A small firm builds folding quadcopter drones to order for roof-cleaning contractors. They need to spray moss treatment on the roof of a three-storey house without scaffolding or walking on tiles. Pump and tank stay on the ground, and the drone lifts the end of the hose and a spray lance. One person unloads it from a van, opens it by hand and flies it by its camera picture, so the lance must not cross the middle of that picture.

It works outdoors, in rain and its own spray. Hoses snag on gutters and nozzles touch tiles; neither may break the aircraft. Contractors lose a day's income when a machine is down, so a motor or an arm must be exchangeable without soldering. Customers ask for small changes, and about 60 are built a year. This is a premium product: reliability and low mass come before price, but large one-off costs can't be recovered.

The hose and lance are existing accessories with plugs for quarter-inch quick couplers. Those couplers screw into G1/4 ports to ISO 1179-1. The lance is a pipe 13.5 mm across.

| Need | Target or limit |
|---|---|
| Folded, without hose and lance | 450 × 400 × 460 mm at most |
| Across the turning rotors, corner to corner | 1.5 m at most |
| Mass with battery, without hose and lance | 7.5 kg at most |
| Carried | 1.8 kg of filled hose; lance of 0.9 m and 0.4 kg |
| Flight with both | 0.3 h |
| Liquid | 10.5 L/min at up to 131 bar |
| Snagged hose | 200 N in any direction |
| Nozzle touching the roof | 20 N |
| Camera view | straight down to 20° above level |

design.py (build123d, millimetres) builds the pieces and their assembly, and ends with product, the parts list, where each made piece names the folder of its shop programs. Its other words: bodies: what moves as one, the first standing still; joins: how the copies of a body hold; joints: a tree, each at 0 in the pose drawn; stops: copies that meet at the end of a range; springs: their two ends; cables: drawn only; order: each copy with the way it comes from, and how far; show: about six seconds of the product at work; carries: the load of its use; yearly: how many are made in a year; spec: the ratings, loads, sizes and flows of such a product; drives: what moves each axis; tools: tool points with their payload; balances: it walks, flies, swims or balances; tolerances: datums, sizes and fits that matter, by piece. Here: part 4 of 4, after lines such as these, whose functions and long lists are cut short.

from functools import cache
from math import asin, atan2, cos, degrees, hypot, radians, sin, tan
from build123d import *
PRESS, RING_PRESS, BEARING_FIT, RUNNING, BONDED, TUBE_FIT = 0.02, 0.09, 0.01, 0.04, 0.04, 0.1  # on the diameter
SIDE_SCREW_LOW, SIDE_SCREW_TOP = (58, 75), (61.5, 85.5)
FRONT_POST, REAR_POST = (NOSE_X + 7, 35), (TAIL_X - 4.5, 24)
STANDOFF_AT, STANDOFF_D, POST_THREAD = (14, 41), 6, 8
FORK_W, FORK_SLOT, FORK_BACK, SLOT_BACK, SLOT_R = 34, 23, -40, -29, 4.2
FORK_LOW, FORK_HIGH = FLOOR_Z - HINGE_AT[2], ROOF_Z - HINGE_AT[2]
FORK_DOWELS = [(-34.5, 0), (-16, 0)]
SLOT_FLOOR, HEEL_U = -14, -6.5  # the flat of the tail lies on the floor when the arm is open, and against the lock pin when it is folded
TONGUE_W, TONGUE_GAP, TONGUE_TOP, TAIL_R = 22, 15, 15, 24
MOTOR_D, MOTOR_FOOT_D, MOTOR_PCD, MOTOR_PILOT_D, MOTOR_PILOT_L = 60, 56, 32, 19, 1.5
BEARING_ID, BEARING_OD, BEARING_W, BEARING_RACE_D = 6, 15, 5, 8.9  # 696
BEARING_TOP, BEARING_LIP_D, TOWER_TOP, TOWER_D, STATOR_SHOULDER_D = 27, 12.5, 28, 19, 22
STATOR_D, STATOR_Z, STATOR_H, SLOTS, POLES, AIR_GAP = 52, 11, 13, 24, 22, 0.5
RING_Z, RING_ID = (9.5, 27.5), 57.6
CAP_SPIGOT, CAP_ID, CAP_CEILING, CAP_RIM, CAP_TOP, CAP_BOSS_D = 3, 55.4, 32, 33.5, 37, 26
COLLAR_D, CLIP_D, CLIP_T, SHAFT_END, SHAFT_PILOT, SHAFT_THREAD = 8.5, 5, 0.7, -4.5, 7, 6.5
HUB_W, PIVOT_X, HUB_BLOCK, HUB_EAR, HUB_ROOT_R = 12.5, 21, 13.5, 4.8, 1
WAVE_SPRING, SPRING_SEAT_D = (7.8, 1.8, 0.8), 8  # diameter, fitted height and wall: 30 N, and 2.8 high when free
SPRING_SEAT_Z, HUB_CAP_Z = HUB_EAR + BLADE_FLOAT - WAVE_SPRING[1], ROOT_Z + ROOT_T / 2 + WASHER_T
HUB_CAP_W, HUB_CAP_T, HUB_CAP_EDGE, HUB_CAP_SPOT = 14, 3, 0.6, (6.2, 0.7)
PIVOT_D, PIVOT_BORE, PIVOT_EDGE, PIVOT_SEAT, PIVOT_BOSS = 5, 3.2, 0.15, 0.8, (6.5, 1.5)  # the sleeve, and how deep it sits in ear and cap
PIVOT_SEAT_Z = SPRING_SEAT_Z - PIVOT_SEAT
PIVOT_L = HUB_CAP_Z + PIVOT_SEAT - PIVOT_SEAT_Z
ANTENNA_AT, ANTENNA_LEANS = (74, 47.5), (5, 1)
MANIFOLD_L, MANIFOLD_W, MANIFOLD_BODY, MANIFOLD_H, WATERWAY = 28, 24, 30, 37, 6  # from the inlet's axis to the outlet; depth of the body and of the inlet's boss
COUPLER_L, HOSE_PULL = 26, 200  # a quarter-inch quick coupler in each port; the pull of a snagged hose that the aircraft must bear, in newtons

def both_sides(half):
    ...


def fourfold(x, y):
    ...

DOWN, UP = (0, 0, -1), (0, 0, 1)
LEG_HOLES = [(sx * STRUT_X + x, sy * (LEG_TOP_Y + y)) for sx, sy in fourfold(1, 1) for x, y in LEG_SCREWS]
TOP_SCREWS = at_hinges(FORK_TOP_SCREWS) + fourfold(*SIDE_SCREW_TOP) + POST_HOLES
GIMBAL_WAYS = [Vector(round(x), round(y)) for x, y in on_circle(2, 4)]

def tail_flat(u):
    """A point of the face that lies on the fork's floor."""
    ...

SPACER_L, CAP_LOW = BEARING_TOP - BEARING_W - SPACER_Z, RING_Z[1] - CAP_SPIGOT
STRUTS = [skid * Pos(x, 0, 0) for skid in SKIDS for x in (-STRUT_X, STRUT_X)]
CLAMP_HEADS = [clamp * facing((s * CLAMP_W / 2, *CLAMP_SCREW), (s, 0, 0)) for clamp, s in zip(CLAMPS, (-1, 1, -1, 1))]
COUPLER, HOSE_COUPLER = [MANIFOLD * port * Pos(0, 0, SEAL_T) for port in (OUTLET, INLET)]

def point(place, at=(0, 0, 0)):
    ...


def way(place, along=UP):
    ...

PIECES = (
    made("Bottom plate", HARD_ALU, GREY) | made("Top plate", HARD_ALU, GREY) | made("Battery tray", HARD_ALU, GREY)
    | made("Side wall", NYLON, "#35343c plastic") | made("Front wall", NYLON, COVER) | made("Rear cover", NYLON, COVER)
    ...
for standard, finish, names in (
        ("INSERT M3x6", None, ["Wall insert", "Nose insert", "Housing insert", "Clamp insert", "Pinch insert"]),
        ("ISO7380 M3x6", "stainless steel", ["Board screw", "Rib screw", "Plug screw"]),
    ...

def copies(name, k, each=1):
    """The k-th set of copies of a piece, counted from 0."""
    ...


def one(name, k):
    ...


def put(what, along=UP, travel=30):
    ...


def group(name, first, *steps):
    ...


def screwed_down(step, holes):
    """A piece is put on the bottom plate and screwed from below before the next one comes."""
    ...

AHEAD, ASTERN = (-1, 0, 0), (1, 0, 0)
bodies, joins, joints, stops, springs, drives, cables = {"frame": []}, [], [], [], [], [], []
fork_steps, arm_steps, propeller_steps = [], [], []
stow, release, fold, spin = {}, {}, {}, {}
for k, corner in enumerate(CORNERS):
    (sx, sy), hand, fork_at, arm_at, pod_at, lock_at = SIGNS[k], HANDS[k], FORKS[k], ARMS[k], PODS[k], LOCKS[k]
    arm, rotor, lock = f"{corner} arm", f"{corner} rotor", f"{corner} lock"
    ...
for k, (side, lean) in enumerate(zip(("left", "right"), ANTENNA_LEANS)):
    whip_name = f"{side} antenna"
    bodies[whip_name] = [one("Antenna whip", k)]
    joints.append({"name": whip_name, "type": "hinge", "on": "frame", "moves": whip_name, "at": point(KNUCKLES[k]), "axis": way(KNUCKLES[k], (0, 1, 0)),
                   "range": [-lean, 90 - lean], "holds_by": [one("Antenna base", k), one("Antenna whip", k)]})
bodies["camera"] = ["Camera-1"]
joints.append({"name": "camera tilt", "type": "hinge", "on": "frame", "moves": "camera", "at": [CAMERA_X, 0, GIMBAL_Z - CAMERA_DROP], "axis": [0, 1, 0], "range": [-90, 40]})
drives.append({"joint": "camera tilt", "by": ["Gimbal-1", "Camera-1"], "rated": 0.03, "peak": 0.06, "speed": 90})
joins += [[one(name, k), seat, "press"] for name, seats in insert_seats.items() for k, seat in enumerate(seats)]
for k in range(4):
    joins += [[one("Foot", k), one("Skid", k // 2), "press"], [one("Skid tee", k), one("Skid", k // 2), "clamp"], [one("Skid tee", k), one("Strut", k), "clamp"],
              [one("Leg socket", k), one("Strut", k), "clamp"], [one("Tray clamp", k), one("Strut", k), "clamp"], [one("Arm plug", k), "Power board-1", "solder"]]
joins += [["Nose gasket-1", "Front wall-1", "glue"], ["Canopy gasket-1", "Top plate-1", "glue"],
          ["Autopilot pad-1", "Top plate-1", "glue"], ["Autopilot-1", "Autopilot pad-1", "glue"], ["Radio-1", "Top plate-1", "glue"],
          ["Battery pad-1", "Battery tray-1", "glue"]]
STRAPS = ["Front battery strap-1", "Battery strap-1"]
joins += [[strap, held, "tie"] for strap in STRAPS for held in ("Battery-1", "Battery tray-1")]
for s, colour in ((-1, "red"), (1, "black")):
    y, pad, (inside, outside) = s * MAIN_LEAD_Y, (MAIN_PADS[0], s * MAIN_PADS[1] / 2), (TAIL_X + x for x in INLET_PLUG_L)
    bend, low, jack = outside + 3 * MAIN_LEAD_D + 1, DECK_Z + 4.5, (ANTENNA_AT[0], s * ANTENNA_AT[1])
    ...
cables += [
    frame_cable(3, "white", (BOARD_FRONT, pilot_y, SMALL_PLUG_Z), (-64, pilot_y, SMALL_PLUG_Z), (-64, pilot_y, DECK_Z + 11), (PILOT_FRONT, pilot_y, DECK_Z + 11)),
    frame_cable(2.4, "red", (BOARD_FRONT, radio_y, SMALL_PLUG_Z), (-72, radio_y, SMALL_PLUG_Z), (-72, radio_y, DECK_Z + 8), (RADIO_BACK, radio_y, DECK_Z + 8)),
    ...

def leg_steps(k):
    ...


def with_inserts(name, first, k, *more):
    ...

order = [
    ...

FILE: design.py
    group("tray", "Battery tray-1", put("Tray rib-1", DOWN, 10), put(copies("Rib screw", 0, 3), UP, 10), put("@saddle", DOWN, 30), put(copies("Saddle screw", 0, 7), UP, 15),
          put("@manifold", DOWN, 30), put(copies("Manifold screw", 0, 4), UP, 15), put("Battery pad-1", UP, 10)),
    put("@tray", UP, 10), put(copies("Tray screw", 0, 2), UP, 15),
    leg_steps(1), put("@right leg", DOWN, 10), put(copies("Tray screw", 1, 2), UP, 15),
    *[step for k in (1, 0, 3, 2) for step in (put(one("Leg socket", k), way(STRUTS[k])), put(copies("Leg clamp screw", k, 2), way(STRUTS[k], AHEAD), 20))],
    group("board", "Power board-1", put(copies("Arm plug", 0, 4), UP, 10)),
    with_inserts("left wall", "Side wall-1", 0), with_inserts("right wall", "Side wall-2", 1),
    with_inserts("front wall", "Front wall-1", 2, put(copies("Nose insert", 1, 2), AHEAD, 15)),
    with_inserts("rear cover", "Rear cover-1", 3),
    group("gimbal", "Gimbal carrier-1", put(["Gimbal-1", "Camera-1"], DOWN, 20), *[put(one("Gimbal screw", k), out, 20) for k, out in enumerate(GIMBAL_WAYS)]),
    group("nose", "Nose housing-1", put(copies("Housing insert", 0, 4), UP, 10), put(copies("Housing insert", 1, 4), DOWN, 20),
          put(copies("Camera damper", 0, 4), DOWN, 20), put("@gimbal", DOWN, 15), put(copies("Carrier screw", 0, 4), DOWN, 25)),
    group("hull", "Bottom plate-1", put("Camera lead grommet-1", UP, 10),
          *[step for k in range(4) for step in (put(one("Board post", k), UP, 10), put(one("Board screw", k), DOWN, 10))],
          *[step for k, at in enumerate(fourfold(*STANDOFF_AT)) for step in screwed_down(put(one("Standoff", k), UP, 15), [at])],
          *[step for wall, holes in (("left wall", fourfold(*SIDE_SCREW_LOW)[::2]), ("right wall", fourfold(*SIDE_SCREW_LOW)[1::2]), ("front wall", both_sides([FRONT_POST])),
                                     ("rear cover", both_sides([REAR_POST]))) for step in screwed_down(put(f"@{wall}", UP, 50), holes)],
          *fork_steps, put("@board", UP, 40), put(copies("Board screw", 1, 4), UP, 20), put("Battery plug-1", AHEAD, 20), put(copies("Plug screw", 0, 2), ASTERN, 25),
          put("@nose", DOWN, 15), put(copies("Housing screw", 0, 4), UP, 50)),
    put("@hull", UP, 20), put(copies("Leg screw", 0, len(LEG_HOLES)), UP, 50),
    *[put(one(name, k), way(head), 20) for k, head in enumerate(CLAMP_HEADS) for name in ("Pinch washer", "Pinch screw")],
    *arm_steps,
    put("Top plate-1", UP, 20), put(copies("Top plate screw", 0, len(TOP_SCREWS)), UP, 15),
    put(["Autopilot pad-1", "Canopy gasket-1", *copies("Window grommet", 0, 2)], UP, 10), put(["Autopilot-1", "Radio-1"], UP, 15),
    group("canopy", "Canopy-1", put(copies("Nose insert", 0, 2), AHEAD, 15), put("Puck gasket-1", UP, 20), put("Navigation puck-1", UP, 20), put(copies("Puck screw", 0, 3), DOWN, 50),
          put(copies("Antenna socket", 0, 2), DOWN, 35), put(copies("Antenna nut", 0, 2), UP, 15),
          *[put([one("Antenna base", k), one("Antenna whip", k)], UP, 20) for k in (0, 1)]),
    put("@canopy", UP, 45), put(copies("Canopy screw", 0, 8), UP, 25),
    put("Nose gasket-1", AHEAD, 20), put("Nose cover-1", AHEAD, 25), put(copies("Nose screw", 0, 4), AHEAD, 20),
    *propeller_steps,
    put("Battery-1", ASTERN, 240), {"put": STRAPS, "in_place": "threaded"}]

whips_down = {f"{side} antenna": 90 - lean for side, lean in zip(("left", "right"), ANTENNA_LEANS)}
product = {
    "name": "Folding rooftop cleaning quadcopter drone",
    "yearly": 60,
    "pieces": PIECES, "bodies": bodies, "joins": joins, "joints": joints, "stops": stops, "springs": springs, "drives": drives, "cables": cables, "order": order,
    "tools": [{"on": "Hose coupling-1", "at": point(HOSE_COUPLER, (0, 0, COUPLER_L)), "payload_kg": 1.8}],
    "carries": [{"on": ["Hose coupling-1"], "newtons": 18}, {"on": ["Saddle cap-2"], "newtons": 30}],  # the hose, and a lance of 0.9 m and 0.4 kg
    "balances": True,
    "show": [{"move": {**spin, "camera tilt": -70}, "seconds": 2.3, "steady": True},
             {"move": {**{name: angle + spin.get(name, 0) for name, angle in stow.items()}, **release, "camera tilt": 0}, "seconds": 0.9},
             {"move": {**fold, **whips_down}, "seconds": 1.1},
             {"move": {name: 0 for name in release}, "seconds": 0.3}, {"move": release, "seconds": 0.3},
             {"move": {name: 0 for name in fold | whips_down}, "seconds": 1.1},
             {"move": {name: spin.get(name, 0) for name in stow | release}, "seconds": 0.8}],
    "tolerances": {
        "Hinge fork": {"datums": [[SLOT_BACK, 0, FORK_LOW], [0, FORK_W / 2 - 2, 0]], "features": [{"at": [FORK_DOWELS[1][0], TONGUE_W / 2 - 1, SLOT_FLOOR], "place": 0.03}]},
        "Arm socket": {"datums": [[-12, TONGUE_W / 2, 0], [0, TONGUE_W / 2 - 2, 0]], "features": [{"at": [-14, TONGUE_W / 2 - 2, round(tail_flat(-14)[1], 2)], "place": 0.03}]},
        "Propeller hub": {"datums": [[PIVOT_X, HUB_W / 2 - 1, HUB_EAR], [0, 0, HUB_EAR]],
                          "features": [{"at": [s * PIVOT_X, d / 2 - 0.5, z], "place": 0.02} for s in (-1, 1) for d, z in ((PIVOT_D, PIVOT_SEAT_Z), (SPRING_SEAT_D, SPRING_SEAT_Z))]},
        "Hub cap": {"datums": [[PIVOT_X, HUB_CAP_W / 2 - 1, 0], [PIVOT_X, 0, PIVOT_SEAT / 2]], "features": [{"at": [s * PIVOT_X, PIVOT_D / 2 - 0.5, PIVOT_SEAT], "place": 0.03} for s in (-1, 1)]},
        "Pivot sleeve": {"datums": [[0, PIVOT_D / 2 - 0.5, 0], [0, (PIVOT_D - RUNNING) / 2, PIVOT_L / 2]], "features": [{"at": [0, PIVOT_D / 2 - 0.5, round(PIVOT_L, 2)], "place": 0.03}]},
        "Rotor cap": {"datums": [[0, MOTOR_D / 2 - 0.5, RING_Z[1]], [0, 0, CAP_CEILING + 2]], "features": [{"at": [0, (RING_ID + RING_PRESS) / 2, CAP_LOW + 1.5], "size": "js6"}]},
        "Motor base": {"datums": [[0, MOTOR_PCD / 2, 0], [0, 0, STATOR_Z]], "features": [{"at": [0, 0, STATOR_Z], "size": "JS6"}]},
        "Motor shaft": {"datums": [[0, COLLAR_D / 2 - 0.5, BEARING_TOP], [0, BEARING_ID / 2, STATOR_Z]], "features": [{"at": [0, BEARING_ID / 2, STATOR_Z], "size": "h5"}]}},
    "spec": {"grams": 5900, "volts": 43.2, "watts": 1000, "run_hours": 0.3, "use": "outdoor, wet", "rpm": 6000,
             "mates": [["Hose manifold-1", "G1/4"]],
             "loads": [{"in": "Hose manifold-1", "bar": 131}, {"joint": "front left arm", "newton_metres": 20},
                       {"on": "Hose coupling-1", "newtons": HOSE_PULL, "way": [0, 1, 0], "at": point(HOSE_COUPLER, (0, 0, COUPLER_L))},  # a snagged hose
                       {"on": "Lance saddle-1", "newtons": 20, "way": list(UP), "at": point(COUPLER, (0, 0, 900))}],  # the nozzle touches the roof
             "flows": [{"of": "water", "bar": 131, "bore": WATERWAY, "in": point(HOSE_COUPLER, (0, 0, COUPLER_L - 2)), "out": point(COUPLER, (0, 0, 24))}]},
}
